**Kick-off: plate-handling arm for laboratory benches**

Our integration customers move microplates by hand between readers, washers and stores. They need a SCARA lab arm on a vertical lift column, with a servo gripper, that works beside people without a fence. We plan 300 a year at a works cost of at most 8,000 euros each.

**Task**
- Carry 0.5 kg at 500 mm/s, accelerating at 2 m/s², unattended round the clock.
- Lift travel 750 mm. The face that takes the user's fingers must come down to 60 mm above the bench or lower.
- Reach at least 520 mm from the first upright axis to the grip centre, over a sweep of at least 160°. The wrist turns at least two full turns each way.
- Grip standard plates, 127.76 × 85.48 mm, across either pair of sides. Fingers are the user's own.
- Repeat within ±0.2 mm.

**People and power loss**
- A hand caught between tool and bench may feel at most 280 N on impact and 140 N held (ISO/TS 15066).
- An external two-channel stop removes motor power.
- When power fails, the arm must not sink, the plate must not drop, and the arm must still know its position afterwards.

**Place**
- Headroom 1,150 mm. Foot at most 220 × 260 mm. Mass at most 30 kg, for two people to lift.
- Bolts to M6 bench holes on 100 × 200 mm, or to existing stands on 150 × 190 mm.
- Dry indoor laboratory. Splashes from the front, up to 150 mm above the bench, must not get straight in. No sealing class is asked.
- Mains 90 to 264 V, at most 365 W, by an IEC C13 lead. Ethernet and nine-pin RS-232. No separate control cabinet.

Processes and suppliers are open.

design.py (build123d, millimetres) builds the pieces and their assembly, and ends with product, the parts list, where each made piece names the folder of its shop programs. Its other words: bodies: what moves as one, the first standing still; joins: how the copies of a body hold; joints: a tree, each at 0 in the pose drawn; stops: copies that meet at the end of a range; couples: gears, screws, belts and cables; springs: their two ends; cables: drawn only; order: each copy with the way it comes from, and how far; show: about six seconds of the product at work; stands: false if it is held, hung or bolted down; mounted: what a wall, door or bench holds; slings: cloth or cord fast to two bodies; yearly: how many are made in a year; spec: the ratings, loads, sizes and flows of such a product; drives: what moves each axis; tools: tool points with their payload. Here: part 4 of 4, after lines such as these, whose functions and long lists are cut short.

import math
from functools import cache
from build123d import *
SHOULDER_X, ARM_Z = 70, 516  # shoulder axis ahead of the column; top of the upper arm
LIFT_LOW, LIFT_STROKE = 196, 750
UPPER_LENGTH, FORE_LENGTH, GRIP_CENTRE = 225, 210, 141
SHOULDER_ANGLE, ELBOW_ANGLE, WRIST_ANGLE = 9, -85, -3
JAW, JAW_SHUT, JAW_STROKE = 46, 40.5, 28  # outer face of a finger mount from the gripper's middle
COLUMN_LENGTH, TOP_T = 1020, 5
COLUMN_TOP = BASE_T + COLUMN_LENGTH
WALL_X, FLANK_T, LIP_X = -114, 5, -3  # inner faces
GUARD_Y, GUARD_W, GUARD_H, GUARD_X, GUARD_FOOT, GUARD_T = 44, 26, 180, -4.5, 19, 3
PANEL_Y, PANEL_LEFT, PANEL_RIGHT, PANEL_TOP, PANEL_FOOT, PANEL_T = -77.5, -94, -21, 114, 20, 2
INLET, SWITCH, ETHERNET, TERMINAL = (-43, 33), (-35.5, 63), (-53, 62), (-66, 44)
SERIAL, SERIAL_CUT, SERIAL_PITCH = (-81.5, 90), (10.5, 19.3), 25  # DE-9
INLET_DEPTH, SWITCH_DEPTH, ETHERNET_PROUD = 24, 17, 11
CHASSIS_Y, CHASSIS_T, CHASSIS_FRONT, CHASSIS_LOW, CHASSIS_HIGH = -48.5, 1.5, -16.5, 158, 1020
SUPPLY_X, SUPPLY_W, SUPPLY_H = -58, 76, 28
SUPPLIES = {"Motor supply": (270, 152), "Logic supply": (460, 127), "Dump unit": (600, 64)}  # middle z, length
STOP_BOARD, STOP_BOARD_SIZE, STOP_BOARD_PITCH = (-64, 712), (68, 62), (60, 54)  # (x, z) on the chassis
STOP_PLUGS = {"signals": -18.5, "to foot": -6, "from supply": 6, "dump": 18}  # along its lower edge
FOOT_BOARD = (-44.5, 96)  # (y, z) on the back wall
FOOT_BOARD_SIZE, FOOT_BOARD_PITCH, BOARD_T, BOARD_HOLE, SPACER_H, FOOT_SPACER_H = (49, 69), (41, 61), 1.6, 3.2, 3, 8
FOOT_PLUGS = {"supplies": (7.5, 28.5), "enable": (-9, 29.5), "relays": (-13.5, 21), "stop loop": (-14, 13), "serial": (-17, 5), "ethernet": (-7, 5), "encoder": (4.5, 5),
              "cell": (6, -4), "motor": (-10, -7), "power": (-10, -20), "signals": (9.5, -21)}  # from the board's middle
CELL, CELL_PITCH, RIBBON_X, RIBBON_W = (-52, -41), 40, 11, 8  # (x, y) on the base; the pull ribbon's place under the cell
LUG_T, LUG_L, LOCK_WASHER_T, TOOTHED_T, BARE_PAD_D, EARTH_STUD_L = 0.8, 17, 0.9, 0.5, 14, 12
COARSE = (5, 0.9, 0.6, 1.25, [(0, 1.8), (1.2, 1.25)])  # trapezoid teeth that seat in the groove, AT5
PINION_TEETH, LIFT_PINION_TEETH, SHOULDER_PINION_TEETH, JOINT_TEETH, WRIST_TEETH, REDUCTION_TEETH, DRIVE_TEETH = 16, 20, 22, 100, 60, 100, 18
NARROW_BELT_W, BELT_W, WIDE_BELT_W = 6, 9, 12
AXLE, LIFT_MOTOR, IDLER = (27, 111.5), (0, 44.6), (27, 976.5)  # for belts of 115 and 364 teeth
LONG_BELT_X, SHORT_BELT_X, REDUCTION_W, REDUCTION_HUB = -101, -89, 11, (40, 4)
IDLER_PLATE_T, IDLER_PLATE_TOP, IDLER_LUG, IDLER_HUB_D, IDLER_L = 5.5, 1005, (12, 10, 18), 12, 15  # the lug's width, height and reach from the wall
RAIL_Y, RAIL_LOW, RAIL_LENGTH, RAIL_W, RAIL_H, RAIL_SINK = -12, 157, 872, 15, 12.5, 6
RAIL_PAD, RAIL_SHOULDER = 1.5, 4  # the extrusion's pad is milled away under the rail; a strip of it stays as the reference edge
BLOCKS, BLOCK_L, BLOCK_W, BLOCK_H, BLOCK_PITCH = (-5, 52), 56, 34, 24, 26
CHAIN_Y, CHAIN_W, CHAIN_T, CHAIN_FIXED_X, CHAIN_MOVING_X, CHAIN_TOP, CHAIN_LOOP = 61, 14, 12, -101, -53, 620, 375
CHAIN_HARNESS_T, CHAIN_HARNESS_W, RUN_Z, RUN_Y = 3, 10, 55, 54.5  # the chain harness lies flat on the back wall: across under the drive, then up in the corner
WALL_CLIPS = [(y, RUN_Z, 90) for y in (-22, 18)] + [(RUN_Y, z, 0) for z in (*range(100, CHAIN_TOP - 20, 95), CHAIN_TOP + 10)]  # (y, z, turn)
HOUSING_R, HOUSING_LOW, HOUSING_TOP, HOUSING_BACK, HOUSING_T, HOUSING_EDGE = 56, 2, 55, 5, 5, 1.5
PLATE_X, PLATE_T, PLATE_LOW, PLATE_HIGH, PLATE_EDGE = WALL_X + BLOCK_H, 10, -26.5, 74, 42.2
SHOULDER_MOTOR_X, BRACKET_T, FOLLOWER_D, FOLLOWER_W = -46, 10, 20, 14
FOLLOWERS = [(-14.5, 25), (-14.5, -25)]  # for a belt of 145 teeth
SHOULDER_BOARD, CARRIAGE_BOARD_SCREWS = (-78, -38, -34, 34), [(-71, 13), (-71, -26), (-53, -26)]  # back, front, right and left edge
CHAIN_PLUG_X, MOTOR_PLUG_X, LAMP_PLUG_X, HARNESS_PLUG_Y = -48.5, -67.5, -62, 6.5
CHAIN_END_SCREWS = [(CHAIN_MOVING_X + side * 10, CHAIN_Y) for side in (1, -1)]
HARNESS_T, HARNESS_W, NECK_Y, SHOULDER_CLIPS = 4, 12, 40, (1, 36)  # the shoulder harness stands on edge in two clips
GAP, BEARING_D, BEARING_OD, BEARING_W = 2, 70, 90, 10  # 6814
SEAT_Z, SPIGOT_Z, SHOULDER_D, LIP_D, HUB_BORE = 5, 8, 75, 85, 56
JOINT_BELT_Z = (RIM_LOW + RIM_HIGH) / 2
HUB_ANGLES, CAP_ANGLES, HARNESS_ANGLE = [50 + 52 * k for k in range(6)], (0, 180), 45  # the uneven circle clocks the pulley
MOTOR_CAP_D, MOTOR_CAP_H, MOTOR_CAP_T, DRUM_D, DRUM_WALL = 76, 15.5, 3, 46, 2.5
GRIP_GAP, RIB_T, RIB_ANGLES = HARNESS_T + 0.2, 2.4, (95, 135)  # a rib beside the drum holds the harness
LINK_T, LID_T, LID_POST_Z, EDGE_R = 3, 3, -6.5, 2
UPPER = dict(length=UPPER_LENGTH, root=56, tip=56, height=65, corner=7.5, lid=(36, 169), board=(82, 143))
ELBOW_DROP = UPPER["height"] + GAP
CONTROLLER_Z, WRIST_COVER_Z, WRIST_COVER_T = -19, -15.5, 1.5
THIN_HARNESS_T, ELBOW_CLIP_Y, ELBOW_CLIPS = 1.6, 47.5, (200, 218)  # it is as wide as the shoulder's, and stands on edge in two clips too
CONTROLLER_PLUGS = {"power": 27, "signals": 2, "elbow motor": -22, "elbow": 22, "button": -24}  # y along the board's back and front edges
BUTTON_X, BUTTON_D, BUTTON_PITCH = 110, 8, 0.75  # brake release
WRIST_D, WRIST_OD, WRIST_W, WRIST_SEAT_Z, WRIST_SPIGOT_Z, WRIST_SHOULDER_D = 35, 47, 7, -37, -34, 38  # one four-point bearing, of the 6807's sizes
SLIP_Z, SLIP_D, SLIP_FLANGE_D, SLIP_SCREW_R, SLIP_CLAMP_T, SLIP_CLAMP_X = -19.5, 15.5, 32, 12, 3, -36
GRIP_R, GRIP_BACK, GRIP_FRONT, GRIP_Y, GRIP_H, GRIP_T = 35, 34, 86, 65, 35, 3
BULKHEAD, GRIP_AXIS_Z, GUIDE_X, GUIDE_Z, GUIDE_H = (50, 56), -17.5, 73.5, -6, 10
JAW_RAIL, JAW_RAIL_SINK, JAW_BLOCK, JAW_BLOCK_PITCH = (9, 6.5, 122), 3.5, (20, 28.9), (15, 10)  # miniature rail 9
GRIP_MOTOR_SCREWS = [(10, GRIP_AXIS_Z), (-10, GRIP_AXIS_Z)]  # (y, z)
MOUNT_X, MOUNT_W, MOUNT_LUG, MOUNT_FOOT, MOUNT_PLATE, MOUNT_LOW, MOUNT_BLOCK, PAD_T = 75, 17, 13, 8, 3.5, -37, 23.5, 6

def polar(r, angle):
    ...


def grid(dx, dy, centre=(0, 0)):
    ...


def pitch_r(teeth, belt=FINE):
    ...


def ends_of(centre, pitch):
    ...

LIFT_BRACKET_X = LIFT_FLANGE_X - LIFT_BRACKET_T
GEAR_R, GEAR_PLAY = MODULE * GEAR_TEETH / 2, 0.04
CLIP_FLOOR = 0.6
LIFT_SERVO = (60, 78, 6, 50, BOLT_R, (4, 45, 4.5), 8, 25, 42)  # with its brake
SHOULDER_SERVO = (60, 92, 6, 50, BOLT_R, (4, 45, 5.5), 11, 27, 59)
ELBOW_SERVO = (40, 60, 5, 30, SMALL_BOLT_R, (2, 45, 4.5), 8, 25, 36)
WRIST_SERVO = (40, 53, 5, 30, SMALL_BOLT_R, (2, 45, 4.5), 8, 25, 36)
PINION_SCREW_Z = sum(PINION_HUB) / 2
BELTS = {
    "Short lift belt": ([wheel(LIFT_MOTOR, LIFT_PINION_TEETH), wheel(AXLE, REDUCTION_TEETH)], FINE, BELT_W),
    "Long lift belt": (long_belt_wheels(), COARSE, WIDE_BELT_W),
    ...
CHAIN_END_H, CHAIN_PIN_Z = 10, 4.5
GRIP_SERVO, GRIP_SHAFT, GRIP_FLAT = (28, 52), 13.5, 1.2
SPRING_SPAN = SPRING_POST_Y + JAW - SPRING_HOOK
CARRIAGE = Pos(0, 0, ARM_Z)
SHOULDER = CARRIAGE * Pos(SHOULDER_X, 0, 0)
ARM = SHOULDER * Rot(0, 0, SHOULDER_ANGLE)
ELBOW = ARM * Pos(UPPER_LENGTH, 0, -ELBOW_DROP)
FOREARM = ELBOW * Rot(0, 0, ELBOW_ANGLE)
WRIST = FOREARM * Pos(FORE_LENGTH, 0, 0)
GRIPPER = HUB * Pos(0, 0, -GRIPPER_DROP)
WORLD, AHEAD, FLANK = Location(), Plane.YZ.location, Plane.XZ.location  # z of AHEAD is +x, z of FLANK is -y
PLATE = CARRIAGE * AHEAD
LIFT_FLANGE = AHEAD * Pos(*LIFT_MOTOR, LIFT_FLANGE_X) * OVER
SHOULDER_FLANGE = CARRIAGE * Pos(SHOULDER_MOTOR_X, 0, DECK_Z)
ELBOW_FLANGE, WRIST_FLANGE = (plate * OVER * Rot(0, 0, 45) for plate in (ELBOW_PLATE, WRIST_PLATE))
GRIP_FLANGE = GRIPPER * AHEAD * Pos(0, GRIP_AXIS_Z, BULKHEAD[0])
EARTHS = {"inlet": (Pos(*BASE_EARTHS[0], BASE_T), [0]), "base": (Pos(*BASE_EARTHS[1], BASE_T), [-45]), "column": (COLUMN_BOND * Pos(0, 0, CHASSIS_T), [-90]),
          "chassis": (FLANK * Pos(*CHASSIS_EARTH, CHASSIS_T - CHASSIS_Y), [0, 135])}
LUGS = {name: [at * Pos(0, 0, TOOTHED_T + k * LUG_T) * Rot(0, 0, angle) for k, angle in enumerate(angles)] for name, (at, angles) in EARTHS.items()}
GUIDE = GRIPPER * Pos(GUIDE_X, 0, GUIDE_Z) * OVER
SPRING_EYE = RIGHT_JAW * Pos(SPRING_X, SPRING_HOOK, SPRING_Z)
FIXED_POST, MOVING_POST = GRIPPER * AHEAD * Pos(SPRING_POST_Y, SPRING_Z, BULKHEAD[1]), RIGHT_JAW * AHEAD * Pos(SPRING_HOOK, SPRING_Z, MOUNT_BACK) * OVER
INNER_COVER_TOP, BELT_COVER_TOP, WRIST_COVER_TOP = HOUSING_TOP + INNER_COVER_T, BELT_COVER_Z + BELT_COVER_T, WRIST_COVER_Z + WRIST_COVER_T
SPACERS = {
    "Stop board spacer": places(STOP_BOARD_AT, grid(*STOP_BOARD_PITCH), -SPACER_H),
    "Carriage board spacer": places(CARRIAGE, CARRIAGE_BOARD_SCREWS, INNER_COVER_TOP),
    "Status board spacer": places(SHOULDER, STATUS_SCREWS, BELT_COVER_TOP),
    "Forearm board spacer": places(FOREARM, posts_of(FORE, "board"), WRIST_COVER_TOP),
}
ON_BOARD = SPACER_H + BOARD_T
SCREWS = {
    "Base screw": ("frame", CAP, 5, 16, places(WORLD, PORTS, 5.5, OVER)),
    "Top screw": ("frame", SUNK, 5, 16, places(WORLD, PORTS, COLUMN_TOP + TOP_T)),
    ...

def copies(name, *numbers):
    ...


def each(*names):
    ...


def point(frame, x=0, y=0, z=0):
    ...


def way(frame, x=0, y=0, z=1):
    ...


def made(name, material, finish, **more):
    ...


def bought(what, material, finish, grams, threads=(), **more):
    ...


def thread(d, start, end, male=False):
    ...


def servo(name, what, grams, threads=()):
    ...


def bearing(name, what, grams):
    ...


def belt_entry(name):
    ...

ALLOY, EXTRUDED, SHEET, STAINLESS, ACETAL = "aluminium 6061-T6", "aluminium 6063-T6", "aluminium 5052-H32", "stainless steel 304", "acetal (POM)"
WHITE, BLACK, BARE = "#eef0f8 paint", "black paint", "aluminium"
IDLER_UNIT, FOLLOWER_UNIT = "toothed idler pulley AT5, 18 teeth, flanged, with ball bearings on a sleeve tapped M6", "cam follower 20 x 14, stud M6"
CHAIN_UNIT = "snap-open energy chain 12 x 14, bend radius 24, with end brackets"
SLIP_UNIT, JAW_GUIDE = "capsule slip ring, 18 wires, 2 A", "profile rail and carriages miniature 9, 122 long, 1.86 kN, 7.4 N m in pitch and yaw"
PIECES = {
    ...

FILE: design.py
    **made("Upper arm", ALLOY, WHITE), **made("Upper arm lid", ALLOY, WHITE), **made("Forearm", ALLOY, WHITE), **made("Forearm lid", ALLOY, WHITE),
    **made("Wrist retainer", STAINLESS, "stainless steel"), **made("Wrist belt cover", SHEET, BARE), **made("Slip ring clamp", ACETAL, "black plastic"), **made("Wrist pulley", ALLOY, BARE),
    **made("Gripper housing", ALLOY, WHITE), **made("Gripper cover", SHEET, WHITE), **made("Left finger mount", ALLOY, BARE), **made("Right finger mount", ALLOY, BARE),
    **made("Rack", "stainless steel 303", "stainless steel"), **made("Gripper pinion", "brass C360", "brass"),
    **made("Bumper block", ALLOY, BARE), **made("Joint flange", STAINLESS, "stainless steel"), **made("Wrist flange", STAINLESS, "stainless steel"),
    **made("Stop board", "FR4", "green"), **made("Foot board", "FR4", "green"), **made("Shoulder board", "FR4", "green"), **made("Status board", "FR4", "green"), **made("Main controller", "FR4", "green"), **made("Gripper controller", "FR4", "green"),
    **made("Tension block", ALLOY, BARE), **made("Elbow belt cover", SHEET, BARE),
    **servo("Lift", "brushless servo motor 48 V 100 W, 0.32 N m, flat, 60 mm frame, keyed shaft, with 24 V power-off brake of 0.64 N m and absolute encoder", 850),
    **servo("Shoulder", "brushless servo motor 48 V 200 W, 0.64 N m, 60 mm frame, keyed shaft, with absolute encoder", 900),
    **servo("Elbow", "brushless servo motor 48 V 50 W, 0.16 N m, 40 mm frame, with absolute encoder", 340),
    **servo("Wrist", "brushless servo motor 48 V 30 W, 0.095 N m, 40 mm frame, with absolute encoder", 260),
    **servo("Gripper", "brushless gear servo motor 24 V 8 W, 0.3 N m at its shaft, one planetary stage, 28 mm frame, with encoder", 170, [thread(2.5, (y, 0, 0), (y, 0, -5.5)) for y, _ in GRIP_MOTOR_SCREWS]),
    **bearing("Joint bearing", "thin section ball bearing 6814-ZZ, 70 x 90 x 10, 12 kN, of a matched pair that clamping preloads", 135),
    **bearing("Wrist bearing", "thin section four-point contact ball bearing, sealed, preloaded, 35 x 47 x 7, 4.7 kN, 40 N m of tilt", 30),
    **bearing("Lift bearing", "BEARING 6800", 5.5),
    **{name: belt_entry(name) for name in BELTS},
    **{name: bought(f"timing pulley 3M, {teeth} teeth, flanged, {width} mm belt, bore {bore}" + " with keyway" * keyed, "aluminium", BARE, grams, [thread(3, (bore / 2, 0, PINION_SCREW_Z), (bore / 2 + 3.5, 0, PINION_SCREW_Z))])
       for name, teeth, width, bore, keyed, grams in (("Lift pinion", LIFT_PINION_TEETH, BELT_W, LIFT_SERVO[6], True, 9), ("Shoulder pinion", SHOULDER_PINION_TEETH, WIDE_BELT_W, SHOULDER_SERVO[6], True, 12),
                                                     ("Elbow pinion", PINION_TEETH, BELT_W, ELBOW_SERVO[6], False, 6), ("Wrist pinion", PINION_TEETH, NARROW_BELT_W, WRIST_SERVO[6], False, 5))},
    "Lift key": bought("parallel key DIN 6885 A, 2 x 2 x 16", "steel", "steel", 0.5), "Shoulder key": bought("parallel key DIN 6885 A, 4 x 4 x 16", "steel", "steel", 1.9),
    "Idler hub": bought(IDLER_UNIT, "steel", "steel", 10, [thread(6, (0, 0, 0), (0, 0, IDLER_L))]), "Idler pulley": bought(IDLER_UNIT, "aluminium", BARE, 20),
    "Follower stud": bought(FOLLOWER_UNIT, "steel", "steel", 9, [thread(6, (0, 0, 0), (0, 0, -9), True)]), "Follower roller": bought(FOLLOWER_UNIT, "steel", "steel", 26),
    "Bracket pivot": bought("shoulder screw 5 x 10, M4", "steel", "black steel", 3.5, [thread(4, (0, 0, -BRACKET_T), (0, 0, -BRACKET_T - 8), True)]),
    "Lift rail": bought(f"profile rail 15, {RAIL_LENGTH} long, for M4 screws", "bearing steel", "ground steel", 1090),
    "Lift block": bought("recirculating ball block for profile rail 15, 7.8 kN", "bearing steel", "ground steel", 150, [thread(4, (*p, BLOCK_H), (*p, BLOCK_H - 6)) for p in grid(BLOCK_PITCH, BLOCK_PITCH)]),
    "Jaw rail": bought(JAW_GUIDE, "stainless steel", "ground steel", 46),
    "Jaw block": bought(JAW_GUIDE, "stainless steel", "ground steel", 16, [thread(3, (*p, GUIDE_H), (*p, GUIDE_H - 3)) for p in grid(*JAW_BLOCK_PITCH)]),
    "Slip ring body": bought(SLIP_UNIT, "PC", "black plastic", 12), "Slip ring stub": bought(SLIP_UNIT, "PC", "black plastic", 4),
    "Energy chain": bought(CHAIN_UNIT, "PA6", "black plastic", 50, flexible=True),
    "Chain end": bought(CHAIN_UNIT, "PA6", "black plastic", 4, [thread(3, (*p, CHAIN_END_H), (*p, 0)) for p in CHAIN_END_SCREWS]),
    "Foot board post": bought("nylon spacer 3.2 x 6 x 8", "PA6", "white plastic", 0.2), "Board support": bought("push-in nylon circuit board support, 3 high", "PA6", "white plastic", 0.2, flexible=True),
    **{name: bought(what, "aluminium", BARE, grams, [thread(3, (*p, 0), (*p, 6)) for p in grid(SUPPLY_W - 12, SUPPLIES[name][1] - 12)]) for name, what, grams in (
        ("Motor supply", "open-frame power supply 90-264 V to 48 V 400 W, with remote enable input", 560), ("Logic supply", "open-frame power supply 90-264 V to 24 V 150 W", 340), ("Dump unit", "energy dump unit 56 V 25 W", 110))},
    "Mains inlet": bought("IEC appliance inlet C14, 250 V 10 A, with fuse T6.3A, snap-in", "PA6", "black plastic", 18),
    "Mains switch": bought("rocker switch 250 V 10 A, two poles, snap-in", "PA6", "#0f4a34 plastic", 6),
    "Ethernet socket": bought("RJ45 panel socket, shielded, snap-in, with 10/100 magnetics that isolate 1500 V", "PA6", "steel", 7),

    "Stop header": bought("terminal header 3.81 mm, 6 ways, snap-in", "PA6", "#3f9a4c plastic", 3), "Stop plug": bought("spring clamp terminal plug 3.81 mm, 6 ways", "PA6", "#3f9a4c plastic", 5),
    "Serial socket": bought("D-sub socket DE-9", "PA6", "black plastic", 7, [thread(3, (*p, -PANEL_T), (*p, -PANEL_T - 4)) for p in ends_of((0, 0), SERIAL_PITCH)]),
    "Jack screw": bought("D-sub jack screw M3, hexagon 5", "brass", "nickel", 1, [thread(3, (0, 0, 0), (0, 0, -5), True)]),
    "Cell holder": bought("battery holder for one AA cell, with leads", "ABS", "black plastic", 5), "Encoder cell": bought("lithium primary cell AA 3.6 V", "steel", "#b040b0 plastic", 18),
    "Pull ribbon": bought("self-adhesive battery pull ribbon, 8 wide", "PET", "red plastic", 0.2, flexible=True),
    "Brake button": bought("flush push button M8 x 0.75, 24 V 1 A", "PA6", "black plastic", 3, [{"male": True, "d": BUTTON_D, "pitch": BUTTON_PITCH, "from": [0, 0, LINK_T], "to": [0, 0, 0]}]),
    "Earth lug": bought("earth ring lug for M4, insulated, 17 long", "copper", "tin", 1), "Lock washer": bought("spring lock washer M4, DIN 127 B, 4.1 x 7.6 x 0.9", "spring steel", "zinc steel", 0.2),
    "Earth stud": {"bought": "STUD M4x12"}, "Toothed washer": bought("serrated lock washer M4, DIN 6798 A, 4.3 x 8 x 0.5", "spring steel", "zinc steel", 0.1),
    "Earth nut": {"bought": "ISO4032 M4"}, "Spring post sleeve": bought("steel spacer tube 2.1 x 3 x 7.5", "steel", "steel", 0.2), "Cable grommet": bought("slit push-in rubber grommet for an 11 mm hole", "rubber", "black rubber", 0.3),
    "Panel nut": {"bought": "CLINCH M3", "material": "hardened stainless steel", "finish": "stainless steel"},  # precipitation-hardened, as sold for stainless sheet
    "Cover nut": {"bought": "CLINCH M3"}, "Chassis nut": {"bought": "CLINCH M3"}, "Slip clamp nut": {"bought": "CLINCH M2.5"}, "Lift pivot washer": {"bought": "ISO7089 M5"},
    "Idler spring washer": {"bought": "ISO7089 M5"}, "Wall clip": bought("screw-down clip for a flat cable of 3 x 10", "PA6", "white plastic", 0.2),
    "Harness clip": bought("self-adhesive clip for a flat cable of 1.6 x 12, on edge", "PA6", "white plastic", 0.4), "Harness pad": bought("self-adhesive foam pad 20 x 11.5 x 3.5", "foam", "black rubber", 0.1),
    "Shoulder clip": bought("self-adhesive clip for a flat cable of 4 x 12, on edge", "PA6", "white plastic", 0.4),
    "Elbow stop pin": bought("hardened dowel pin ISO 8734, 5 m6 x 20", "steel", "ground steel", 3.1), "Elbow buffer": bought("polyurethane buffer 5.8 x 5, 90 Shore A", "rubber", "black rubber", 0.15),
    "Column dowel": {"bought": "ISO2338 4x12"}, "Cover dowel": {"bought": "ISO2338 3x12"}, "Cover O-ring": {"bought": "ORING 3x1.5"},
    "Axle washer": bought("large washer 4.3 x 12 x 1", "steel", "zinc steel", 0.8), "Lift pivot sleeve": bought("steel spacer tube 5.2 x 8 x 32", "steel", "zinc steel", 7.3),
    "Lift post": bought("hexagon standoff M4 x 32, male and female", "steel", "zinc steel", 10.3, [thread(4, (0, 0, 0), (0, 0, -6), True), thread(4, (0, 0, LIFT_BRACKET_X - WALL_X), (0, 0, LIFT_BRACKET_X - WALL_X - 8))]),
    "Lower bumper": bought("polyurethane buffer 15 x 10, with stud M4 x 6", "rubber", "black rubber", 4, [thread(4, (0, 0, 0), (0, 0, -6), True)]), "Upper bumper": bought("self-adhesive polyurethane buffer 15 x 10, 90 Shore A", "rubber", "black rubber", 2.1),
    "Stop sleeve": bought("steel spacer sleeve 5.2 x 7 x 10", "steel", "black steel", 1.4), "Shoulder buffer": bought("polyurethane buffer sleeve 7 x 11, 90 Shore A", "rubber", "black rubber", 0.7),
    "Eccentric": bought("eccentric spacer for M4, 12 across, 1.5 off centre, hexagon 8", "steel", "zinc steel", 3.5),
    "Lift spring washer": bought("small washer M4, ISO 7092, 4.3 x 8 x 0.5", "steel", "zinc steel", 0.14),
    "Tension spring": bought("compression spring 1.1 x 6.6, ground ends, free length 8.3, 36 N/mm", "spring steel", "steel", 0.6),
    "Idler spring": bought("compression spring 2.2 x 10, ground ends, free length 15, 157 N/mm", "spring steel", "steel", 3.8),
    "Gripper spring": bought("extension spring 0.9 x 6.4, reduced eyes, free length 58, 0.72 N/mm, preload 6.5 N", "spring steel", "steel", 5),
    **{name: bought("nylon spacer 3.2 x 6 x 3", "PA6", "white plastic", 0.1) for name in SPACERS},
    **{name: {"bought": f"{standard} M{d}x{length}"} for name, (_, standard, d, length, _) in SCREWS.items()},
}

COVER_NUTS, PANEL_NUTS, CHASSIS_NUTS = copies("Cover nut", 1, 2, 3), copies("Panel nut", 1, 2), copies("Chassis nut", 1, 2, 3, 4)
STOP_SLEEVES, SHOULDER_BUFFERS, ELBOW_BUFFERS, CLIPS, HARNESS_CLIPS, SUPPORTS, DOWELS = (
    copies(name, 1, 2) for name in ("Stop sleeve", "Shoulder buffer", "Elbow buffer", "Shoulder clip", "Harness clip", "Board support", "Column dowel"))
BODIES = {
    "frame": each("Base plate", "Column"),
    "carriage": each("Carriage", "Carriage plate", "Lift block-1", "Lift block-2", "Belt anchor", "Belt clamp", *STOP_SLEEVES, *SHOULDER_BUFFERS, "Shoulder motor bracket", "Bracket pivot", "Tension spring-2", "Shoulder stator",
                     "Follower stud-1", "Follower stud-2", "Shoulder belt", "Inner cover", *COVER_NUTS, *CLIPS, "Cable grommet", "Chain end", "Shoulder board", "Carriage board spacer", "Shoulder belt cover", "Status board", "Status board spacer", "Status lens",
                     "Shoulder cap", "Joint bearing outer ring-1", "Joint bearing outer ring-2", "Bearing retainer-1"),
    "upper arm": each("Upper arm", "Upper arm lid", "Joint pulley-1", "Joint flange-1", "Motor cap-1", "Motor plate-1", "Eccentric-1", "Joint bearing inner ring-1", "Joint bearing inner ring-2", "Brake button", "Elbow stator", "Elbow belt", "Elbow belt cover", *HARNESS_CLIPS,
                      *ELBOW_BUFFERS, "Main controller", "Joint bearing outer ring-3", "Joint bearing outer ring-4", "Bearing retainer-2"),
    "forearm": each("Forearm", "Forearm lid", "Joint pulley-2", "Joint flange-2", "Motor cap-2", "Motor plate-2", "Eccentric-2", "Joint bearing inner ring-3", "Joint bearing inner ring-4", "Wrist stator", "Wrist belt", "Wrist belt cover",
                    "Gripper controller", "Forearm board spacer", "Slip ring clamp", "Slip clamp nut", "Slip ring stub", "Wrist bearing outer ring", "Wrist retainer", "Elbow stop pin", "Harness pad"),
    "gripper": each("Gripper housing", "Gripper cover", "Wrist pulley", "Wrist flange", "Slip ring body", "Wrist bearing inner ring", "Gripper stator", "Jaw rail", "Gripper spring", "Spring post sleeve-1"),
    "left jaw": each("Left finger mount", "Jaw block-1", "Rack-1"), "right jaw": each("Right finger mount", "Jaw block-2", "Rack-2", "Spring post sleeve-2"),
    "lift pulley": each("Drive pulley", "Reduction pulley", "Lift bearing outer ring-1", "Lift bearing outer ring-2"), "lift idler": each("Idler pulley"),
    "lift rotor": each("Lift rotor", "Lift key", "Lift pinion"), "shoulder rotor": each("Shoulder rotor", "Shoulder key", "Shoulder pinion"), "elbow rotor": each("Elbow rotor", "Elbow pinion"),
    "wrist rotor": each("Wrist rotor", "Wrist pinion"), "gripper rotor": each("Gripper rotor", "Gripper pinion"),
    "left follower": each("Follower roller-1"), "right follower": each("Follower roller-2"),
}
for screw_name, (screw_body, *_) in SCREWS.items():
    BODIES[screw_body] += copies(screw_name)


def hinge(name, on, frame, moves=None, **more):
    return {"name": name, "type": "hinge", "on": on, "moves": moves or name, "at": point(frame), "axis": way(frame), **more}


def put(name, come_from, travel=60):
    return {"put": each(*([name] if isinstance(name, str) else name)) if name[0] != "@" else [name], "from": list(come_from), "travel": travel}


def along(name, *moves):
    return {"put": [name] if name[0] == "@" else each(name), "path": [list(move) for move in moves]}


def drive_in(*names):
    """Screws come along their own axes."""
    return [put(name, way(SCREWS[name][4][0]), SCREWS[name][3] + 25) for name in names]


def rings(name, k, come_from):
    return put([f"{name} inner ring-{k}", f"{name} outer ring-{k}"], come_from)


def group(name, *steps):
    return {"group": name, "steps": list(steps)}


def first(*names):
    return {"put": each(*names)}


def wound(name):
    return {"put": each(name), "in_place": "wound"}


def motor(name, flange, keyed=False):
    key = [put(f"{name} key", way(flange, -1, 0, 0), 15)] * keyed
    return group(f"{name.lower()} motor", first(f"{name} stator", f"{name} rotor"), *key, put(f"{name} pinion", way(flange), 30), *drive_in(f"{name} pinion screw"))


def earthed(name):
    """The washers and lugs of an earth point, from the bare metal outward."""
    k, out = list(EARTHS).index(name), way(EARTHS[name][0])
    before = sum(len(stack) for stack in list(LUGS.values())[:k])
    return [put(copy, out, 20) for copy in (f"Toothed washer-{k + 1}", *[f"Earth lug-{before + n + 1}" for n in range(len(LUGS[name]))], f"Lock washer-{k + 1}")]


def past_jaws(step, left, right):
    """For this step the jaws' blocks are pushed so far to the left along their rail."""
    return {**step, "aside": {f"Jaw block-{k}": [round(far * v, 3) for v in way(GRIPPER, 0, 1, 0)] for k, far in ((1, left), (2, right)) if far}}


def belted(name, k):
    """The belt is hooked round the pinion under the loose plate; the eccentric stretches it, and the plate's screws lock it."""
    return [put(f"@{name.lower()} drive", UP), wound(f"{name} belt"), put(f"Eccentric-{k}", UP), *drive_in(f"{name} eccentric screw", f"{name} plate screw")]


UP, DOWN, FRONT, BACK, LEFT, RIGHT = (0, 0, 1), (0, 0, -1), (1, 0, 0), (-1, 0, 0), (0, 1, 0), (0, -1, 0)
ORDER = [
    # gripper
    group("right jaw", first("Right finger mount"), put("Rack-2", DOWN, 20), *drive_in("Right rack screw"), put("Gripper spring", DOWN, 20), put("Spring post sleeve-2", way(MOVING_POST), 30), *drive_in("Spring screw")),
    motor("Gripper", GRIP_FLANGE),
    group("gripper", first("Gripper housing"), put("@gripper motor", DOWN), *drive_in("Gripper motor screw"), put("Rack-1", way(GRIP_FLANGE), 40), put(["Jaw rail", "Jaw block-1", "Jaw block-2"], DOWN),
          *[past_jaws(put(copies("Guide screw", *numbers), DOWN, 35), left, right) for numbers, left, right in (((1, 3, 4, 6), 7.5, -7.5), ((5,), -12.5, 0), ((2,), 0, 12.5))],
          put("Left finger mount", DOWN, 40), *drive_in("Left mount screw", "Left rack screw"),
          put("@right jaw", DOWN), *drive_in("Right mount screw"), put("Spring post sleeve-1", way(FIXED_POST), 30), *drive_in("Spring post"), put("Gripper cover", DOWN), *drive_in("Gripper cover screw")),
    # forearm
    motor("Wrist", WRIST_FLANGE),
    group("wrist drive", first("Motor plate-2"), put("@wrist motor", UP), *drive_in("Wrist motor screw")),
    group("wrist pulley", first("Wrist pulley"), put("Wrist flange", DOWN, 30), *drive_in("Wrist flange screw")),
    group("wrist cover", first("Wrist belt cover"), put("Slip clamp nut", DOWN, 20)),
    group("forearm", first("Forearm"), put("Elbow stop pin", UP, 30), rings("Wrist bearing", 1, UP), put("Wrist retainer", UP), *drive_in("Wrist retainer screw"),
          put("@wrist pulley", UP), put("@gripper", DOWN), *drive_in("Wrist hub screw"), put(["Slip ring body", "Slip ring stub"], UP), *drive_in("Slip ring screw"), *belted("Wrist", 2),
          put("@wrist cover", UP), put("Slip ring clamp", UP), *drive_in("Slip clamp screw"), put("Forearm board spacer", UP), put("Gripper controller", UP), *drive_in("Forearm board screw"),
          put("Forearm lid", UP, 80), *drive_in("Forearm lid screw")),
    # upper arm
    motor("Elbow", ELBOW_FLANGE),
    group("elbow drive", first("Motor plate-1"), put("@elbow motor", UP), *drive_in("Elbow motor screw")),
    group("elbow pulley", first("Joint pulley-2"), put("Joint flange-2", DOWN, 40), *drive_in("Elbow flange screw")),
    group("elbow cap", first("Motor cap-2"), put("Harness pad", UP, 20)),
    group("arm", first("Upper arm"), put(ELBOW_BUFFERS, DOWN, 20), put("Brake button", UP, 80), rings("Joint bearing", 3, UP), rings("Joint bearing", 4, UP), put("Bearing retainer-2", UP), *drive_in("Elbow retainer screw"),
          put("@elbow pulley", UP, 80), *belted("Elbow", 1), put("Main controller", UP), *drive_in("Controller screw"),
          put("@forearm", DOWN, 80), *drive_in("Elbow hub screw"), put("@elbow cap", UP), *drive_in("Elbow cap screw"),
          put("Elbow belt cover", UP), *drive_in("Elbow cover screw"), put(HARNESS_CLIPS, UP), put("Upper arm lid", UP, 80), *drive_in("Upper lid screw")),
    # carriage
    motor("Shoulder", SHOULDER_FLANGE, keyed=True),
    group("shoulder drive", first("Shoulder motor bracket"), put("@shoulder motor", DOWN), *drive_in("Shoulder motor screw"),
          put(["Follower stud-1", "Follower roller-1"], UP, 30), put(["Follower stud-2", "Follower roller-2"], UP, 30)),
    group("shoulder pulley", first("Joint pulley-1"), put("Joint flange-1", DOWN, 40), *drive_in("Shoulder flange screw")),
    group("lift belt", first("Idler plate"), put(["Idler hub", "Idler pulley"], FRONT), *drive_in("Idler screw"), wound("Long lift belt")),
    group("slide", first("Carriage plate"), put(["Lift block-1", "Lift block-2"], BACK), *drive_in("Block screw"), put("Belt anchor", BACK), *drive_in("Anchor screw"),
          put("@lift belt", BACK, 30), put("Belt clamp", LEFT), *drive_in("Belt clamp screw")),
    group("inner cover", first("Inner cover"), put(COVER_NUTS, DOWN, 20)),
    group("carriage", first("Carriage"), put(STOP_SLEEVES, DOWN, 20), put(SHOULDER_BUFFERS, DOWN, 20), *drive_in("Stop screw"), rings("Joint bearing", 1, UP), rings("Joint bearing", 2, UP), put("Bearing retainer-1", UP),
          *drive_in("Shoulder retainer screw"), put("@shoulder pulley", UP), put("@shoulder drive", UP, 140), put("Bracket pivot", UP), put("@slide", BACK), *drive_in("Carriage screw"), wound("Shoulder belt"),
          put("Tension spring-2", BACK, 20), *drive_in("Shoulder tension screw", "Shoulder bracket screw"), put("@inner cover", UP), put("Cable grommet", UP, 20), *drive_in("Inner cover screw"),
          put("Carriage board spacer", UP), put("Shoulder board", UP), *drive_in("Carriage board screw")),
    # column
    group("panel", first("Connector panel"), put(PANEL_NUTS, LEFT, 20), *[put(name, RIGHT, 40) for name in ("Mains inlet", "Mains switch", "Ethernet socket", "Stop header", "Stop plug", "Port blank")], *drive_in("Blank screw"),
          put("Serial socket", LEFT, 20), put(["Jack screw-1", "Jack screw-2"], RIGHT, 20)),
    group("power", first("Chassis"), put([*CHASSIS_NUTS, "Earth stud"], LEFT, 20), put(list(SUPPLIES), RIGHT), *drive_in("Supply screw"), *earthed("chassis"), put("Earth nut", RIGHT, 20),
          put("Stop board spacer", RIGHT, 20), put("Stop board", RIGHT), *drive_in("Stop board screw")),
    group("lift pulley", first("Drive pulley"), put("Reduction pulley", FRONT), rings("Lift bearing", 1, BACK), rings("Lift bearing", 2, FRONT), put("Lift axle", BACK), put("Axle washer", FRONT), *drive_in("Axle end screw")),
    motor("Lift", LIFT_FLANGE, keyed=True),
    group("lift drive", first("Lift motor bracket"), put("@lift motor", FRONT), *drive_in("Lift motor screw")),
    group("foot", first("Base plate"), put("@panel", UP), *drive_in("Panel screw"), put("Cell holder", UP), *drive_in("Cell holder screw"), put("Pull ribbon", UP), put("Encoder cell", UP),
          *earthed("inlet"), *earthed("base"), *drive_in("Earth screw")),
    group("front cover", first("Front cover"), put(["Cover dowel-1", "Cover dowel-2"], DOWN, 20), put(["Cover dowel-3", "Cover dowel-4"], UP, 20)),
    group("bumper", first("Bumper block"), put("Lower bumper", UP, 25)),
    group("top", first("Top plate"), put("Upper bumper", DOWN, 20)),
    first("Column"), put(DOWELS, DOWN, 20), put([*SUPPORTS, "Foot board post-1", "Foot board post-2"], FRONT, 20), along("Foot board", (6, 0, 0), (0, 0, -140)), *drive_in("Foot board screw"),
    put(copies("Wall clip", *range(1, len(WALL_CLIPS) + 1)), FRONT, 20), *drive_in("Wall clip screw"), put("@bumper", FRONT, 130), *drive_in("Bumper screw"),
    put("@power", UP, 890), *drive_in("Chassis screw"), put("Lift rail", FRONT, 130), *drive_in("Rail screw"), put(["Energy chain", "Chain end"], UP, 700), *drive_in("Chain bracket screw"),
    # The carriage brings the long belt and its idler; the drive pulley is then pushed back through the belt's hanging end, before the short belt closes the way.
    put("@carriage", UP, 940), *drive_in("Chain end screw"), along("@lift pulley", (21, 0, 0), (0, 0, -170)), *drive_in("Axle screw"),
    put("Tension block", FRONT, 130), *drive_in("Tension block screw"), put("Idler spring", UP, 25), put("Idler spring washer", UP, 20), *drive_in("Idler tension screw", "Idler plate screw"),
    put(["Lift post-1", "Lift post-2", "Lift pivot sleeve"], FRONT, 40), put("@lift drive", DOWN, 90), wound("Short lift belt"), put("Lift pivot washer", BACK, 20), *drive_in("Lift pivot screw"),
    # The foot brings its earth lead with one end free.
    put("@foot", DOWN, 200), *drive_in("Base screw"), *earthed("column"), *drive_in("Column earth screw"), put("Lift spring washer", DOWN, 20), put("Tension spring-1", DOWN, 20), *drive_in("Lift tension screw", "Lift bracket screw"),
    *[along(f"Splash guard-{k}", (0, -side * 9, 0), (40, 0, 0)) for k, side in ((1, 1), (2, -1))], along("Guard screw", (0, 0, GUARD_H + 15), (40, 0, 0)),
    put("@arm", DOWN, 80), *drive_in("Shoulder hub screw"), put("Motor cap-1", UP), *drive_in("Shoulder cap screw"), put("Shoulder belt cover", UP), *drive_in("Belt cover screw"), put(CLIPS, UP),
    put("Status board spacer", UP), put("Status board", UP), *drive_in("Status board screw"), put("Status lens", UP), *drive_in("Lens screw"), put("Shoulder cap", UP),
    put(["Cover O-ring-1", "Cover O-ring-2"], UP, 20), put("@front cover", UP, 1040), put("@top", UP), *drive_in("Top screw"),
]

# Rails: mains 90-264 V, 4.1 A at most, from the fused inlet through the two-pole switch to both supplies.
#   Earth: from the inlet to a screw of its own in the base; from a second screw to the one that bonds chassis and column; from the chassis's stud to the earth terminal of each supply.
#   48 V, 8.3 A from the motor supply, through the two relays of the stop board, clamped by the dump unit behind them, and fused at 6.3 A on the foot board; the controller keeps the mean draw under that.
#   At the bridges, 400 uF of hybrid capacitors bear 9.6 A of ripple; all four motors at their rated current make 7 A at most. Both rails' fuses plug in behind the front cover.
#   24 V, 6.3 A from the logic supply, fused at 2 A, for boards, relays, brake and gripper; 12, 5 and 3.3 V are made on the controllers; 3.6 V from the cell keeps the encoders counting.
# Stop: each of the green plug's two loops holds one force-guided relay shut, the first on its plus side, the second on its minus side; their contacts lie in series in the 48 V.
#   The loops have a resettable fuse. Both together enable the motor supply, which so starts softly behind shut contacts; the first enables the brake's switch.
#   Each relay reports back, and the processor drops the brake and stays off if they differ. The gripper keeps its hold.
# Lift motor (3 A, 6 A peak), brake and encoder: amplifier 1 and the brake switch of the main controller, by the foot board, the chain harness and the shoulder harness.
# Shoulder motor (6 A, 12 A peak) and encoder: amplifier 2, by the shoulder board and the shoulder harness.  Elbow motor (1.3 A, 2.6 A peak) and encoder: amplifier 3, by its own lead.
# Wrist motor (0.8 A, 1.6 A peak) and encoder: amplifier 4, by the elbow harness and the gripper controller.  Gripper motor and encoder: the gripper controller (RS-485), through the slip ring.
# Each RS-485 pair (four encoders, and both ends of the link between the controllers) has a TVS array beside its socket.
# Status lamps: by the shoulder board.  Brake release button: on the main controller, across the brake switch.
# Harnesses are flat; d is their thickness. The chain's and the shoulder's end in two plugs: power in AWG 20 on contacts of 7 A, doubled for the 48 V and the shoulder's phases, and signals in AWG 28.
#   The shoulder's has 14 wires of 1.4 mm and 18 of 0.9 mm, 42 mm2 in a band of 4 x 12; the chain's has 8 and 16, in 3 x 10; the elbow's 12 of 0.9 mm (AWG 26) lie side by side, in 1.6 x 12.
#   No two sockets with different jobs on a board take the same plug.
def via(body, frame, *rows):
    return [[body, point(frame, *row[:3]), way(frame, *Vector(*row[3:]).normalized())] for row in rows]


def fixed(*rows):
    return via("frame", WORLD, *rows)


def coil(fixed_body, body, frame, joint_angle, outer, inner, z):
    """Two turns, clockwise from the clip inward to the motor cap's rib: a clock spring with room for the joint's whole range."""
    first, last, count = 90 - joint_angle, RIB_ANGLES[1] + 75 - 720, 14
    spiral = [(outer + (inner - outer) * k / count, first + (last - first) * k / count) for k in range(count + 1)]
    rows = [(*polar(r, a), z, *polar(1, a - 90), 0) for r, a in spiral]
    return via(fixed_body, frame, *rows[:count // 2]) + via(body, frame, *rows[count // 2:])


def down_the_hub(body, frame, z, d):
    """Behind the cap's rib, through its notch, down beside the motor and out of the hub ring."""
    held = [(*polar((DRUM_D + d) / 2 + 0.1, a), COIL_Z, *polar(1, a - 90), 0) for a in (RIB_ANGLES[1] + 8, sum(RIB_ANGLES) / 2, RIB_ANGLES[0] - 14)]
    return via(body, frame, *held,
               (*polar(24, HARNESS_ANGLE), 36, 0, 0, -1), (*polar(24, HARNESS_ANGLE), z + 24, 0, 0, -1), (23.5, 11.5, z + 6, 0.6, -0.3, -0.75), (37, 10, z, 1, 0, 0))


def cable(d, finish, *parts):
    return {"d": d, "finish": finish, "through": [p for part in parts for p in part]}


def terminal(name, side, x, heading):
    """A lead's way in the shroud at that end of a supply, heading up (1) or down (-1)."""
    middle, length = SUPPLIES[name]
    return [(SUPPLY_X + x, TERMINAL_Y, middle + side * (length / 2 - depth), 0, 0, heading) for depth in (7, 1)][:: side * heading]


def lug_end(name, k, heading):
    """Out of an earth lug's barrel (1), or into it (-1)."""
    return via("frame", LUGS[name][k], (LUG_L, 0, 2.3, heading, 0, 0))


def foot_plug(name, heading, aside=0):
    return PLUG_X, FOOT_BOARD[0] + FOOT_PLUGS[name][0] + aside, FOOT_BOARD[1] + FOOT_PLUGS[name][1], heading, 0, 0


def stop_plug(name, heading):
    return STOP_BOARD[0] + STOP_PLUGS[name], CHASSIS_Y - CHASSIS_T - ON_BOARD - PLUG_Z, STOP_BOARD[1] - STOP_BOARD_SIZE[1] / 2, 0, 0, heading


def under_clips(clips):
    return [(RUN_X, y + end * bool(turn), z + end * (not turn), 0, bool(turn), not turn) for y, z, turn in clips for end in (-4, 4)]


def duct(x, y, start, end):
    """Straight up or down behind the supplies."""
    return [(x, y, z, 0, 0, end - start) for z in (start, end)]


PLUG_X, PLUG_Z, POWER_PLUG_Z = WALL_X + FOOT_SPACER_H + BOARD_T + 6, 2.5, 4  # top of an upright plug in the foot; middle of a lying plug above its board
RUN_X, LIFT_SIDE = WALL_X + CHAIN_HARNESS_T / 2, LIFT_MOTOR[0] - LIFT_SERVO[0] / 2
INLET_BACK, SWITCH_BACK, TERMINAL_Y = PANEL_Y + INLET_DEPTH, PANEL_Y + SWITCH_DEPTH, CHASSIS_Y - CHASSIS_T - 11
SHOULDER_PLUG_Z, ARM_PLUG_Z, FOREARM_PLUG_Z = INNER_COVER_TOP + ON_BOARD + POWER_PLUG_Z, CONTROLLER_Z + BOARD_T + PLUG_Z, WRIST_COVER_TOP + ON_BOARD + PLUG_Z
COIL_Z, (_, BOARD_FRONT, BOARD_RIGHT, BOARD_LEFT) = BELT_COVER_TOP + CLIP_FLOOR + HARNESS_W / 2, SHOULDER_BOARD
BROWN, BLUE, EARTH, RED, GREY, JACKET, RIBBON = "brown plastic", "blue plastic", "#7fa82a plastic", "red plastic", "grey plastic", "black rubber", "#4a86c8 plastic"
CABLES = [
    *[cable(2, colour, fixed(*[(INLET[0] + x, INLET_BACK - y, 41, 0, 1, 0) for y in (5, 0)], (INLET[0] + x / 2 + 4, INLET_BACK + 10, 49, 0, 0, 1), *[(SWITCH[0] + x / 2, SWITCH_BACK - y, 58, 0, -1, 0) for y in (0, 5)])) for colour, x in ((BROWN, 7), (BLUE, -7))],
    *[cable(2, colour, fixed(*[(SWITCH[0] + x, SWITCH_BACK - y, 68, 0, 1, 0) for y in (5, 0)], (SWITCH[0] + x, -52, 80, 0, 0, 1), (-52 + x, TERMINAL_Y, 160, 0, 0, 1), *terminal("Motor supply", -1, 6 + x, 1))) for colour, x in ((BROWN, 2.5), (BLUE, -2.5))],
    *[cable(2, colour, fixed(*terminal("Motor supply", -1, x, -1), (-88, TERMINAL_Y + y, 182 + y, -1, 0, 0), *duct(-99, TERMINAL_Y + y, 200, 360), (-86, TERMINAL_Y + y, 378 + y, 1, 0, 0),
                             *terminal("Logic supply", -1, x, 1))) for colour, x, y in ((BROWN, -16, 0), (BLUE, -12, -3))],
    cable(2, EARTH, fixed((INLET[0], INLET_BACK, 32, 0, 1, 0), (-51, -46.5, 32.5, -1, 0, 0), (-63, -51.5, 27, -1, -0.2, -0.8)), lug_end("inlet", 0, -1)),
    cable(2, EARTH, lug_end("base", 0, 1), fixed((-90, -39, 19, -0.1, -0.9, 0.5), (-92, -68, 55, 0, 0, 1), (-94, -68, 125, 0, 0.1, 1), (-102, -49, 154, -0.2, 1, 0.1), (-109, -41.5, 168, 0, 0, 1)), lug_end("column", 0, -1)),
    cable(2, EARTH, lug_end("chassis", 0, 1), fixed((-58, -57, 178, 0, -0.2, 1), *terminal("Motor supply", -1, 0, 1))),
    cable(2, EARTH, lug_end("chassis", 1, 1), fixed(*duct(-103, -57, 195, 355), (-86, -56, 370, 1, 0, 0), *terminal("Logic supply", -1, -7, 1))),
    cable(3, RED, fixed(*terminal("Motor supply", 1, -6, 1), (-78, -68, 362, -1, -0.2, 0), (-86, -69, 362, -1, 0, 0), *duct(-100, -69, 378, 635), (-84, -67, 652, 1, 0.1, 0), (-72, -65, 652, 1, 0.1, 0), stop_plug("from supply", 1))),
    cable(3, RED, fixed(stop_plug("to foot", -1), (-84, -62, 660, -1, -0.1, 0), *duct(-104, -64, 640, 175), (-86, -58, 141, 0.5, 0.4, -1), (-82, -46, 129, 0, 1, -0.3), foot_plug("supplies", -1, 4))),
    cable(3, RED, fixed(stop_plug("dump", -1), *terminal("Dump unit", 1, 6, -1))),
    cable(3, RED, fixed(*terminal("Logic supply", 1, -10, 1), (-84, -54, 538, -1, 0, 0), *duct(-107, -53, 515, 175), (-98, -53, 151, 0.7, 0, -1), (-87.5, -50.5, 135, 0.1, 0.6, -1), foot_plug("supplies", -1, -4))),
    cable(2.5, GREY, fixed(stop_plug("signals", -1), (-94, -57, 666, -1, 0, -0.4), *duct(-107, -57, 645, 175), (-88, -62, 129, 0, 0, -1), foot_plug("relays", -1))),  # relays' coils and reports
    *[cable(2, GREY, fixed((x, y, z, 0, 1, 0), (x - 9, y + 10, z + 3, -1, 0.3, 0.4), (PLUG_X + 9, *foot_plug(name, -1)[1:]), foot_plug(name, -1))) for (x, z), y, name in ((ETHERNET, PANEL_Y + 20, "ethernet"), (TERMINAL, PANEL_Y + 9, "stop loop"))],
    cable(2, GREY, fixed((SERIAL[0], PANEL_Y + 12, SERIAL[1], 0, 1, 0), (-85, -58, 95, -0.6, 0.2, 0.6), foot_plug("serial", -1))),
    cable(1.5, RED, fixed(foot_plug("enable", 1), (-76, TERMINAL_Y, 142, 0.2, 0, 1), *terminal("Motor supply", -1, -5, 1))),
    *[cable(1.4, colour, fixed((TERMINAL[0], PANEL_Y - 11, z + 3.8, 0, -1, 0), (TERMINAL[0], PANEL_Y - 23, z + 4.5, 0, -1, 0), (TERMINAL[0], PANEL_Y - 28, z, 0, 0, -1), (TERMINAL[0], PANEL_Y - 23, z - 4.5, 0, 1, 0), (TERMINAL[0], PANEL_Y - 11, z - 3.8, 0, 1, 0)))
      for colour, z in ((RED, TERMINAL[1] + 5.7), (JACKET, TERMINAL[1] - 5.7))],  # links that close the two stop loops
    *[cable(1.2, colour, fixed((CELL[0] - 27.5, CELL[1] + y, 20, -1, 0, 0), (-85, -46 + y / 2, 33, 0, -0.1, 1), (-86, -44 + y / 2, 78, 0, 0.2, 1), foot_plug("cell", -1, y / 2))) for colour, y in ((RED, 2), (JACKET, -2))],
    cable(4, JACKET, fixed((-45, LIFT_SIDE, 54, 0, -1, 0), (-56, -48, 66, -0.6, -0.3, 0.7), (-82, -54.5, 88, -1, 0, 0.2), foot_plug("motor", -1))),  # lift motor and brake
    cable(1.5, GREY, fixed((-28, LIFT_SIDE, 54, 0, -1, 0), (-36, -39, 64, -0.6, 0, 0.8), (-80, -40, 99, -1, 0, 0.3), foot_plug("encoder", -1))),  # lift encoder
    cable(CHAIN_HARNESS_T, RIBBON, fixed(foot_plug("power", 1), (-86, -54.5, 64, 0, 0, -1), (-98, -53, 52, -1, 0.1, 0), (RUN_X, -39, RUN_Z, 0, 1, 0),
                                         *under_clips(WALL_CLIPS[:1]), (RUN_X + RAIL_PAD + 0.2, RAIL_Y + (RAIL_W + RAIL_SHOULDER) / 2, RUN_Z, 0, 1, 0), *under_clips(WALL_CLIPS[1:]),  # over the rail's reference edge
                                         (RUN_X, RUN_Y, CHAIN_TOP + 32, 0, 0, 1), (-100, 57, CHAIN_TOP + 45, 1, 0.2, 0), (-88, 60, CHAIN_TOP + 31, -0.15, 0.1, -1), (CHAIN_FIXED_X, CHAIN_Y, CHAIN_TOP, 0, 0, -1), (CHAIN_FIXED_X, CHAIN_Y, CHAIN_LOOP, 0, 0, -1),
                                         ((CHAIN_FIXED_X + CHAIN_MOVING_X) / 2, CHAIN_Y, CHAIN_LOOP - 24, 1, 0, 0), (CHAIN_MOVING_X, CHAIN_Y, CHAIN_LOOP, 0, 0, 1)),
          via("carriage", CARRIAGE, (CHAIN_MOVING_X, CHAIN_Y, HOUSING_TOP, 0, 0, 1), (CHAIN_MOVING_X + 1, 49, SHOULDER_PLUG_Z + 1, 0.1, -1, 0), (CHAIN_PLUG_X, BOARD_LEFT, SHOULDER_PLUG_Z, 0, -1, 0))),  # chain harness
    cable(3, JACKET, via("carriage", CARRIAGE, (-54, SHOULDER_SERVO[0] / 2, -45, 0, 1, 0), (-66, 47, -26, -0.3, 0, 1), (-72.5, 47, 5, 0, 0, 1), (-72.5, 47, 52, 0, 0, 1), (MOTOR_PLUG_X, BOARD_LEFT, SHOULDER_PLUG_Z, 0, -1, 0))),  # shoulder motor and encoder
    cable(1.2, GREY, via("carriage", CARRIAGE, (LAMP_PLUG_X, BOARD_RIGHT, SHOULDER_PLUG_Z - 1.5, 0, -1, 0), (-54, -40, 62, 1, 0, -0.2), (-17, -40, 59, 1, 0, -0.2), (0, -39.5, 51, 1, 0, 0), (8, -38, 51, 1, 0.4, 0), (14.5, -24, 52.5, 0, 1, 0))),  # status lamps

    cable(HARNESS_T, RIBBON, via("carriage", CARRIAGE, (BOARD_FRONT, HARNESS_PLUG_Y, SHOULDER_PLUG_Z, 1, 0, 0), (-19.5, 23, 59, 0.1, 1, -0.35), *[(x + end, NECK_Y, COIL_Z, 1, 0, 0) for x in SHOULDER_CLIPS for end in (-5, 5)]),
          coil("carriage", "upper arm", ARM, SHOULDER_ANGLE, 43, 29, COIL_Z), down_the_hub("upper arm", ARM, -7.5, HARNESS_T),
          via("upper arm", ARM, (56, 15, -9.5, 1, 0.5, -0.2), (77.5, CONTROLLER_PLUGS["power"], ARM_PLUG_Z + POWER_PLUG_Z - PLUG_Z, 1, 0, 0))),  # shoulder harness
    cable(3, JACKET, via("upper arm", ARM, (*polar(20.5, -45), 28, *polar(0.6, -45), -1), (*polar(24.5, -45), 14, 0, 0, -1), (23.5, -11, -2, 0.6, 0.3, -0.75), (37, -10, -8, 1, 0, 0), (56, -15, -11, 1, -0.3, -0.2),
                         (77.5, CONTROLLER_PLUGS["elbow motor"], ARM_PLUG_Z, 1, 0, 0))),  # elbow motor and encoder
    *[cable(1.2, colour, via("upper arm", ARM, (BUTTON_X, y, 13 - UPPER["height"], 0, 0, 1), (130, y - 4, -42, 1, -0.2, 0), (153, y - 18, -39, 1, -0.2, 0.3), (163, y - 22, -25, 0, 0, 1), (155, y + CONTROLLER_PLUGS["button"], ARM_PLUG_Z, -1, 0, 0)))
      for colour, y in ((RED, 1), (JACKET, -1))],  # brake release
    cable(THIN_HARNESS_T, RIBBON, via("upper arm", ARM, (155, CONTROLLER_PLUGS["elbow"], ARM_PLUG_Z, 1, 0, 0), *[(x + end, ELBOW_CLIP_Y, COIL_Z - ELBOW_DROP, 1, 0, 0) for x in ELBOW_CLIPS for end in (-5, 5)]),
          coil("upper arm", "forearm", FOREARM, ELBOW_ANGLE, ELBOW_CLIP_Y, 32, COIL_Z), down_the_hub("forearm", FOREARM, -4.2, THIN_HARNESS_T), via("forearm", FOREARM, (56, 13, -4.3, 1, 0.1, 0), (82.5, 14, FOREARM_PLUG_Z, 1, 0, 0))),  # elbow harness
    *[cable(1.6, colour, via("forearm", FOREARM, (*polar(20, a), 28, *polar(0.5, a), -1), (*polar(24.5, a), 14, 0, 0, -1), (23.5, y - 10, 2, 0.5, 0.4, -0.8), (34, y - 9, -4.2, 1, 0, 0), (56, y - 14, -4.3, 1, -0.1, 0), (82.5, y - 14, FOREARM_PLUG_Z, 1, 0, 0)))
      for colour, a, y in ((JACKET, -45, 0), (GREY, -41, 2))],  # wrist motor; its encoder
    cable(2, JACKET, via("forearm", FOREARM, (142.5, 0, FOREARM_PLUG_Z, 1, 0, 0), (FORE_LENGTH + SLIP_CLAMP_X, 0, -6.5, 1, 0, 0), (FORE_LENGTH - 3, 0, -9, 1, 0, 0))),  # to the slip ring
    cable(2, JACKET, via("gripper", GRIPPER, (-5, 0, -GRIP_T, -0.3, 0, -1), (-10, 0, -14, 0, 0, -1), (BULKHEAD[0] - GRIP_SERVO[1], 0, -22, 1, 0, 0))),  # from the slip ring
]

BELT_LOSS, OVERLOAD = 0.95, 2  # the amplifiers limit each motor to twice its rated current, driving and braking
LIFT_FORCE = 0.32 * REDUCTION_TEETH / LIFT_PINION_TEETH / pitch_r(DRIVE_TEETH, COARSE) * 1000
# The lift's amplifier bears the 88 N of arm and payload by feed-forward, and may add only 50 N to that, up or down: a trapped hand is held with 50 N (ISO/TS 15066 allows 140).
# Within 100 mm of the bench or of a taught surface, the lift moves toward it at 150 mm/s; until all surfaces are taught, it keeps to that throughout. With rotor and pulleys 12 kg strike a hand of 75 N/mm: 201 N (280 are allowed).
LIFT_PUSH, SLOW_ZONE, SLOW_SPEED, LIFT_KG, HAND_STIFFNESS = 50, 100, 150, 12, 75
HAND_FORCE = round(LIFT_PUSH + math.sqrt(LIFT_PUSH**2 + HAND_STIFFNESS * LIFT_KG * SLOW_SPEED**2 / 1000))
# The joints' speeds are those of one joint alone, unloaded. With a payload the controller holds the tool to these, which ask 1.8 N m of the shoulder, 0.75 of the elbow and 0.2 of the wrist.
TOOL_SPEED, TOOL_ACCELERATION = 500, 2000


def drive(joint, name, ideal, speed, **more):
    return {"joint": joint, "by": each(f"{name} stator", f"{name} rotor"), "rated": round(ideal * BELT_LOSS, 2), "peak": round(ideal * BELT_LOSS * OVERLOAD, 2), "speed": speed, **more}


JAW_RANGE = [JAW_SHUT - JAW, JAW_SHUT + JAW_STROKE - JAW]
LIFT_RANGE = [LIFT_LOW - ARM_Z, LIFT_LOW + LIFT_STROKE - ARM_Z]
product = {
    "name": "Laboratory SCARA on a lift column",
    "yearly": 300,
    "pieces": PIECES,
    "bodies": BODIES,
    "joins": [
        *[[f"Cover dowel-{k}", "Front cover-1", "press"] for k in range(1, 5)], *[[dowel, "Column-1", "press"] for dowel in DOWELS],
        *[[support, other, join] for support in SUPPORTS for other, join in (("Column-1", "press"), ("Foot board-1", "snap"))],
        *[[f"{name}-1", "Connector panel-1", "snap"] for name in ("Mains inlet", "Mains switch", "Ethernet socket", "Stop header")],
        ["Stop plug-1", "Stop header-1", "press"],  # plugged in, held by its contacts' springs
        ["Energy chain-1", "Chain end-1", "snap"], ["Encoder cell-1", "Cell holder-1", "snap"], ["Upper bumper-1", "Top plate-1", "glue"], ["Shoulder cap-1", "Status lens-1", "glue"],
        *[[clip, "Shoulder belt cover-1", "glue"] for clip in CLIPS], *[[clip, "Elbow belt cover-1", "glue"] for clip in HARNESS_CLIPS],
        *[[copy, "Upper arm-1", "glue"] for copy in ELBOW_BUFFERS], ["Harness pad-1", "Motor cap-2", "glue"], ["Pull ribbon-1", "Cell holder-1", "glue"],
        ["Cable grommet-1", "Inner cover-1", "press"], *[[buffer, sleeve, "press"] for buffer, sleeve in zip(SHOULDER_BUFFERS, STOP_SLEEVES)],  # rubber, squeezed in or stretched on by hand
        ["Reduction pulley-1", "Drive pulley-1", "press"], ["Elbow stop pin-1", "Forearm-1", "press"], *[[f"Lift bearing outer ring-{k}", "Drive pulley-1", "press"] for k in (1, 2)],
        *[[nut, "Inner cover-1", "press"] for nut in COVER_NUTS], *[[nut, "Connector panel-1", "press"] for nut in PANEL_NUTS], ["Slip clamp nut-1", "Wrist belt cover-1", "press"],
        *[[copy, "Chassis-1", "press"] for copy in (*CHASSIS_NUTS, "Earth stud-1")],
    ],
    # Ranges are the controller's. Hard stops lie just beyond: the shoulder's two buffers at 91.5 degrees, the elbow's at 168 from folded,
    # and 1.5 mm past each end of a jaw's stroke the cover's tongue and the housing's wall. The slip ring lets the wrist turn without end.
    "joints": [
        {"name": "lift", "type": "slide", "on": "frame", "moves": "carriage", "at": point(PLATE, RAIL_Y, 0, PLATE_X), "axis": list(UP), "range": LIFT_RANGE},
        hinge("shoulder", "carriage", SHOULDER * Pos(0, 0, SEAT_Z + BEARING_W), "upper arm", range=[-90 - SHOULDER_ANGLE, 90 - SHOULDER_ANGLE]),
        hinge("elbow", "upper arm", ELBOW * Pos(0, 0, SEAT_Z + BEARING_W), "forearm", range=[-180 - 167 - ELBOW_ANGLE, -180 + 167 - ELBOW_ANGLE]),
        hinge("wrist", "forearm", WRIST * Pos(0, 0, WRIST_SEAT_Z + WRIST_W / 2), "gripper", range=[-970 - WRIST_ANGLE, 970 - WRIST_ANGLE]),
        {"name": "grip", "type": "slide", "on": "gripper", "moves": "left jaw", "at": point(GUIDE, 0, MOUNT_BLOCK - JAW), "axis": way(GRIPPER, 0, 1, 0), "range": JAW_RANGE},
        {"name": "right jaw", "type": "slide", "on": "gripper", "moves": "right jaw", "at": point(GUIDE, 0, JAW - MOUNT_BLOCK), "axis": way(GRIPPER, 0, -1, 0), "range": JAW_RANGE},
        hinge("lift pulley", "frame", AHEAD * Pos(*AXLE, LONG_BELT_X)), hinge("lift idler", "frame", AHEAD * Pos(*IDLER, LONG_BELT_X)), hinge("lift rotor", "frame", LIFT_FLANGE),
        hinge("shoulder rotor", "carriage", SHOULDER_FLANGE), hinge("elbow rotor", "upper arm", ELBOW_FLANGE), hinge("wrist rotor", "forearm", WRIST_FLANGE), hinge("gripper rotor", "gripper", GRIP_FLANGE),
        *[hinge(name, "carriage", CARRIAGE * Pos(*p, JOINT_BELT_Z)) for name, p in zip(("left follower", "right follower"), FOLLOWERS)],
    ],
    "stops": [{"joint": "lift", "at": LIFT_RANGE[0], "between": ["Carriage plate-1", "Lower bumper-1"]}, {"joint": "lift", "at": LIFT_RANGE[1], "between": ["Carriage plate-1", "Upper bumper-1"]}],
    "couples": [
        {"follows": "lift pulley", "drive": "lift", "ratio": 360 / (DRIVE_TEETH * COARSE[0]), "between": ["Drive pulley-1", "Belt anchor-1"], "belt": "Long lift belt-1"},  # no second wheel: one run is clamped to the slide
        {"follows": "lift idler", "drive": "lift pulley", "ratio": 1, "between": ["Idler pulley-1", "Drive pulley-1"], "belt": "Long lift belt-1"},
        {"follows": "lift rotor", "drive": "lift pulley", "ratio": -REDUCTION_TEETH / LIFT_PINION_TEETH, "between": ["Lift pinion-1", "Reduction pulley-1"], "belt": "Short lift belt-1"},
        {"follows": "shoulder rotor", "drive": "shoulder", "ratio": JOINT_TEETH / SHOULDER_PINION_TEETH, "between": ["Shoulder pinion-1", "Joint pulley-1"], "belt": "Shoulder belt-1"},
        *[{"follows": name, "drive": "shoulder", "between": [f"Follower roller-{k}", "Joint pulley-1"], "belt": "Shoulder belt-1"} for k, name in ((1, "left follower"), (2, "right follower"))],
        {"follows": "elbow rotor", "drive": "elbow", "ratio": -JOINT_TEETH / PINION_TEETH, "between": ["Elbow pinion-1", "Joint pulley-2"], "belt": "Elbow belt-1"},
        {"follows": "wrist rotor", "drive": "wrist", "ratio": -WRIST_TEETH / PINION_TEETH, "between": ["Wrist pinion-1", "Wrist pulley-1"], "belt": "Wrist belt-1"},
        {"follows": "gripper rotor", "drive": "grip", "ratio": -math.degrees(1 / GEAR_R), "between": ["Gripper pinion-1", "Rack-1"]},
        {"follows": "right jaw", "drive": "gripper rotor", "ratio": -math.radians(GEAR_R), "between": ["Rack-2", "Gripper pinion-1"]},
    ],
    "slings": [["Energy chain-1", "frame", "carriage"]],  # hinged links that roll in a hanging loop and never come taut
    "springs": [{"copy": "Gripper spring-1", "from": ["right jaw", point(SPRING_EYE)], "to": ["gripper", point(SPRING_EYE, 0, SPRING_SPAN)]}],
    "drives": [
        drive("lift", "Lift", LIFT_FORCE, 500, brake=True, over_weight=LIFT_PUSH, slow_zone=SLOW_ZONE, slow_speed=SLOW_SPEED),
        drive("shoulder", "Shoulder", 0.64 * JOINT_TEETH / SHOULDER_PINION_TEETH, 360),
        drive("elbow", "Elbow", 0.16 * JOINT_TEETH / PINION_TEETH, 720), drive("wrist", "Wrist", 0.095 * WRIST_TEETH / PINION_TEETH, 720),
        drive("grip", "Gripper", 300 / GEAR_R, 100),  # shared by two jaws; with the spring's 26 to 47 N, each closes with 45 N or more and opens with 8 N or more
    ],
    "tools": [{"on": "Gripper housing-1", "at": point(GRIPPER, GRIP_CENTRE, 0, MOUNT_LOW), "payload_kg": 0.5, "speed": TOOL_SPEED, "acceleration": TOOL_ACCELERATION}],
    "cables": CABLES,
    "order": ORDER,
    "show": [
        {"move": {"lift": -260 + SLOW_ZONE, "shoulder": -25, "elbow": 45, "wrist": -20, "grip": 20}, "seconds": 1}, {"move": {"lift": -260}, "seconds": 0.7, "steady": True}, {"move": {"grip": -4}, "seconds": 0.4},
        {"move": {"lift": -100, "shoulder": 45, "elbow": -55, "wrist": 88}, "seconds": 1.2}, {"move": {"lift": 330, "shoulder": 70, "elbow": 20, "wrist": 80}, "seconds": 1.5},
        {"move": {"grip": 20}, "seconds": 0.4}, {"move": {"lift": 0, "shoulder": 0, "elbow": 0, "wrist": 0, "grip": 0}, "seconds": 1.5},
    ],
    "stands": False, "mounted": each("Base plate"),
    "spec": {"grams": 25000, "volts": 230, "watts": 365, "size": [None, None, COLUMN_TOP + TOP_T],
             "loads": [{"on": "Gripper housing-1", "newtons": HAND_FORCE, "way": list(UP), "at": point(GRIPPER, GRIP_CENTRE, 0, MOUNT_LOW)}]},  # the most that it presses on a hand
}
